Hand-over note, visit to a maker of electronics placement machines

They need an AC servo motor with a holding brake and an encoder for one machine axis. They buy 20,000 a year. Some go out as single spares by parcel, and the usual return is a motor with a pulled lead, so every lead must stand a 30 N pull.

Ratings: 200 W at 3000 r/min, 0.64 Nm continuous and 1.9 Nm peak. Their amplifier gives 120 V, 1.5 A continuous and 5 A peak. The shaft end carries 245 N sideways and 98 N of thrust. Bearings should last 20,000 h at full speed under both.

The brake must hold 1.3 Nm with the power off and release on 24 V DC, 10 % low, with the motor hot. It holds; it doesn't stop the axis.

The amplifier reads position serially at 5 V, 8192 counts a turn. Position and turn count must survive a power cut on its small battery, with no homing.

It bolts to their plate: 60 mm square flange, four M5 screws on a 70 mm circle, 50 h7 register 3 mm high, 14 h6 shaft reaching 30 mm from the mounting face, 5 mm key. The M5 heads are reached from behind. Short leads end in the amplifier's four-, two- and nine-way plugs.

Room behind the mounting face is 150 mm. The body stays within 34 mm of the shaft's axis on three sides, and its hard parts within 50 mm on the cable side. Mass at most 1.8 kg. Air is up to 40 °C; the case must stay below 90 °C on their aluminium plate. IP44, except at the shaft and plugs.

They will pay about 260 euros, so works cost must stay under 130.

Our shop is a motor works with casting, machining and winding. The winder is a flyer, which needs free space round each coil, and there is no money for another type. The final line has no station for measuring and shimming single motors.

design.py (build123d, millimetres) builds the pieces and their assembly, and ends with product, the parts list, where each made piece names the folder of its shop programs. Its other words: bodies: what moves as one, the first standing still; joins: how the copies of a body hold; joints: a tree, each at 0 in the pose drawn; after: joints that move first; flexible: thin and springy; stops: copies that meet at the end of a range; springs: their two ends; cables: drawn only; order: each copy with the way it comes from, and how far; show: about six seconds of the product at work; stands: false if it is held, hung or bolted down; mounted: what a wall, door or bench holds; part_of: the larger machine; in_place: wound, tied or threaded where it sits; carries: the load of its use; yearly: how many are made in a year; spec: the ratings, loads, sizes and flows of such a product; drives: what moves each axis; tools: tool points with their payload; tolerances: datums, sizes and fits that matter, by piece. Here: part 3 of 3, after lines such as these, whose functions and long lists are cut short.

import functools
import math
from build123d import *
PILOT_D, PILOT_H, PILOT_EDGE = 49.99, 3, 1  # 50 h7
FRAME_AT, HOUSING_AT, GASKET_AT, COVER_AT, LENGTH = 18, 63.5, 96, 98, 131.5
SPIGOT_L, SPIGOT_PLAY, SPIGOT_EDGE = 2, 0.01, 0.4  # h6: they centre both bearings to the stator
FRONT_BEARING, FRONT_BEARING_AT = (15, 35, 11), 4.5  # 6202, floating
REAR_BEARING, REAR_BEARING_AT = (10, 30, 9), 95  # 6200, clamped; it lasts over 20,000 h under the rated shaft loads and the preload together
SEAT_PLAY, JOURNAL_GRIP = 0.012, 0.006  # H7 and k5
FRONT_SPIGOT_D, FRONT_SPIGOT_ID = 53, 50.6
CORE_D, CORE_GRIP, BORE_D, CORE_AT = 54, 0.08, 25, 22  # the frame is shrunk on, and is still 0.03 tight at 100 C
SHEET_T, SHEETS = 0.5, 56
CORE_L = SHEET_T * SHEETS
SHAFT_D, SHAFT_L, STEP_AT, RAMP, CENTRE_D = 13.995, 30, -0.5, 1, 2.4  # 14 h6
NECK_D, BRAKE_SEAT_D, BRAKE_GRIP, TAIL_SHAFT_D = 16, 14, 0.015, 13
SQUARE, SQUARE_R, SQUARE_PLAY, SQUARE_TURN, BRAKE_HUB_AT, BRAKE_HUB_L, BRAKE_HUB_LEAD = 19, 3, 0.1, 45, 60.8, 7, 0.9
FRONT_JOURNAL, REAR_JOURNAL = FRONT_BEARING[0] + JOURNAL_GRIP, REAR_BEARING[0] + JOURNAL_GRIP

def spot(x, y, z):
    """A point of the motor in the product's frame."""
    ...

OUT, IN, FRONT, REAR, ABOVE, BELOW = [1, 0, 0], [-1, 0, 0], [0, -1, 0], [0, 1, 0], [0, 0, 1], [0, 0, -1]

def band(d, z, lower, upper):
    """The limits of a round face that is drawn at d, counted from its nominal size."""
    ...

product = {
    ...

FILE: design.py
    # The frame's two bores are finished in one pass. Every core stays tight in a warm frame, and the brake hub is tight on every shaft
    # Pilot (h7), shaft end (h6), journals (k5) and bearing seats (H7) are drawn within their bands, which count from the standard's size
    "tolerances": {
        "Front bracket": {"features": [
            {"at": [(FRONT_SPIGOT_D - SPIGOT_PLAY) / 2, 0, FRAME_AT + SPIGOT_L / 2], "size": "js6"},
            band(PILOT_D, -PILOT_H / 2, -0.025, 0),
            band(FRONT_BEARING[1] + SEAT_PLAY, FRONT_BEARING_AT + FRONT_BEARING[2] / 2, 0, 0.025),
        ]},
        "Frame": {"features": [{"at": [FRONT_SPIGOT_D / 2, 0, SPIGOT_L], "size": "H6"}, {"at": [CORE_D / 2, 0, CORE_AT + CORE_L / 2 - FRAME_AT], "size": "H6"}]},
        "Lamination": {"features": [band(CORE_D + CORE_GRIP, SHEET_T / 2, 0.06, 0.14)]},
        "Brake housing": {"features": [
            {"at": [(CORE_D - SPIGOT_PLAY) / 2, 0, -SPIGOT_L / 2], "size": "js6"},
            band(REAR_BEARING[1] + SEAT_PLAY, REAR_BEARING_AT + REAR_BEARING[2] / 2 - HOUSING_AT, 0, 0.021),
        ]},
        "Brake hub": {"features": [{"at": [-BRAKE_SEAT_D / 2, 0, BRAKE_HUB_L / 2], "size": "H6"}]},
        "Shaft": {"features": [
            {"at": [(BRAKE_SEAT_D + BRAKE_GRIP) / 2, 0, BRAKE_HUB_AT + BRAKE_HUB_L / 2], "size": [0, 0.008]},
            band(SHAFT_D, -SHAFT_L / 2, -0.011, 0),
            band(FRONT_JOURNAL, FRONT_BEARING_AT + FRONT_BEARING[2] / 2, 0.001, 0.009),
            band(REAR_JOURNAL, REAR_BEARING_AT + REAR_BEARING[2] / 2, 0.001, 0.007),
        ]},
    },
    "carries": [{"on": ["Shaft-1"], "newtons": 245}],
    "stands": False,
    "mounted": ["Front bracket-1"],
    "part_of": "placement machine",
    "spec": {
        "grams": 1600,
        "volts": 120,
        "watts": 200,
        "ip": 44,
        "mates": [["Front bracket-1", "PCD 70"]],
        "loads": [
            {"on": "Shaft-1", "newtons": 245, "way": BELOW, "at": spot(0, 0, -SHAFT_L)},
            {"on": "Shaft-1", "newtons": 98, "way": REAR, "at": spot(0, 0, -SHAFT_L)},
            {"joint": "shaft", "newton_metres": 1.9},
        ],
    },
}
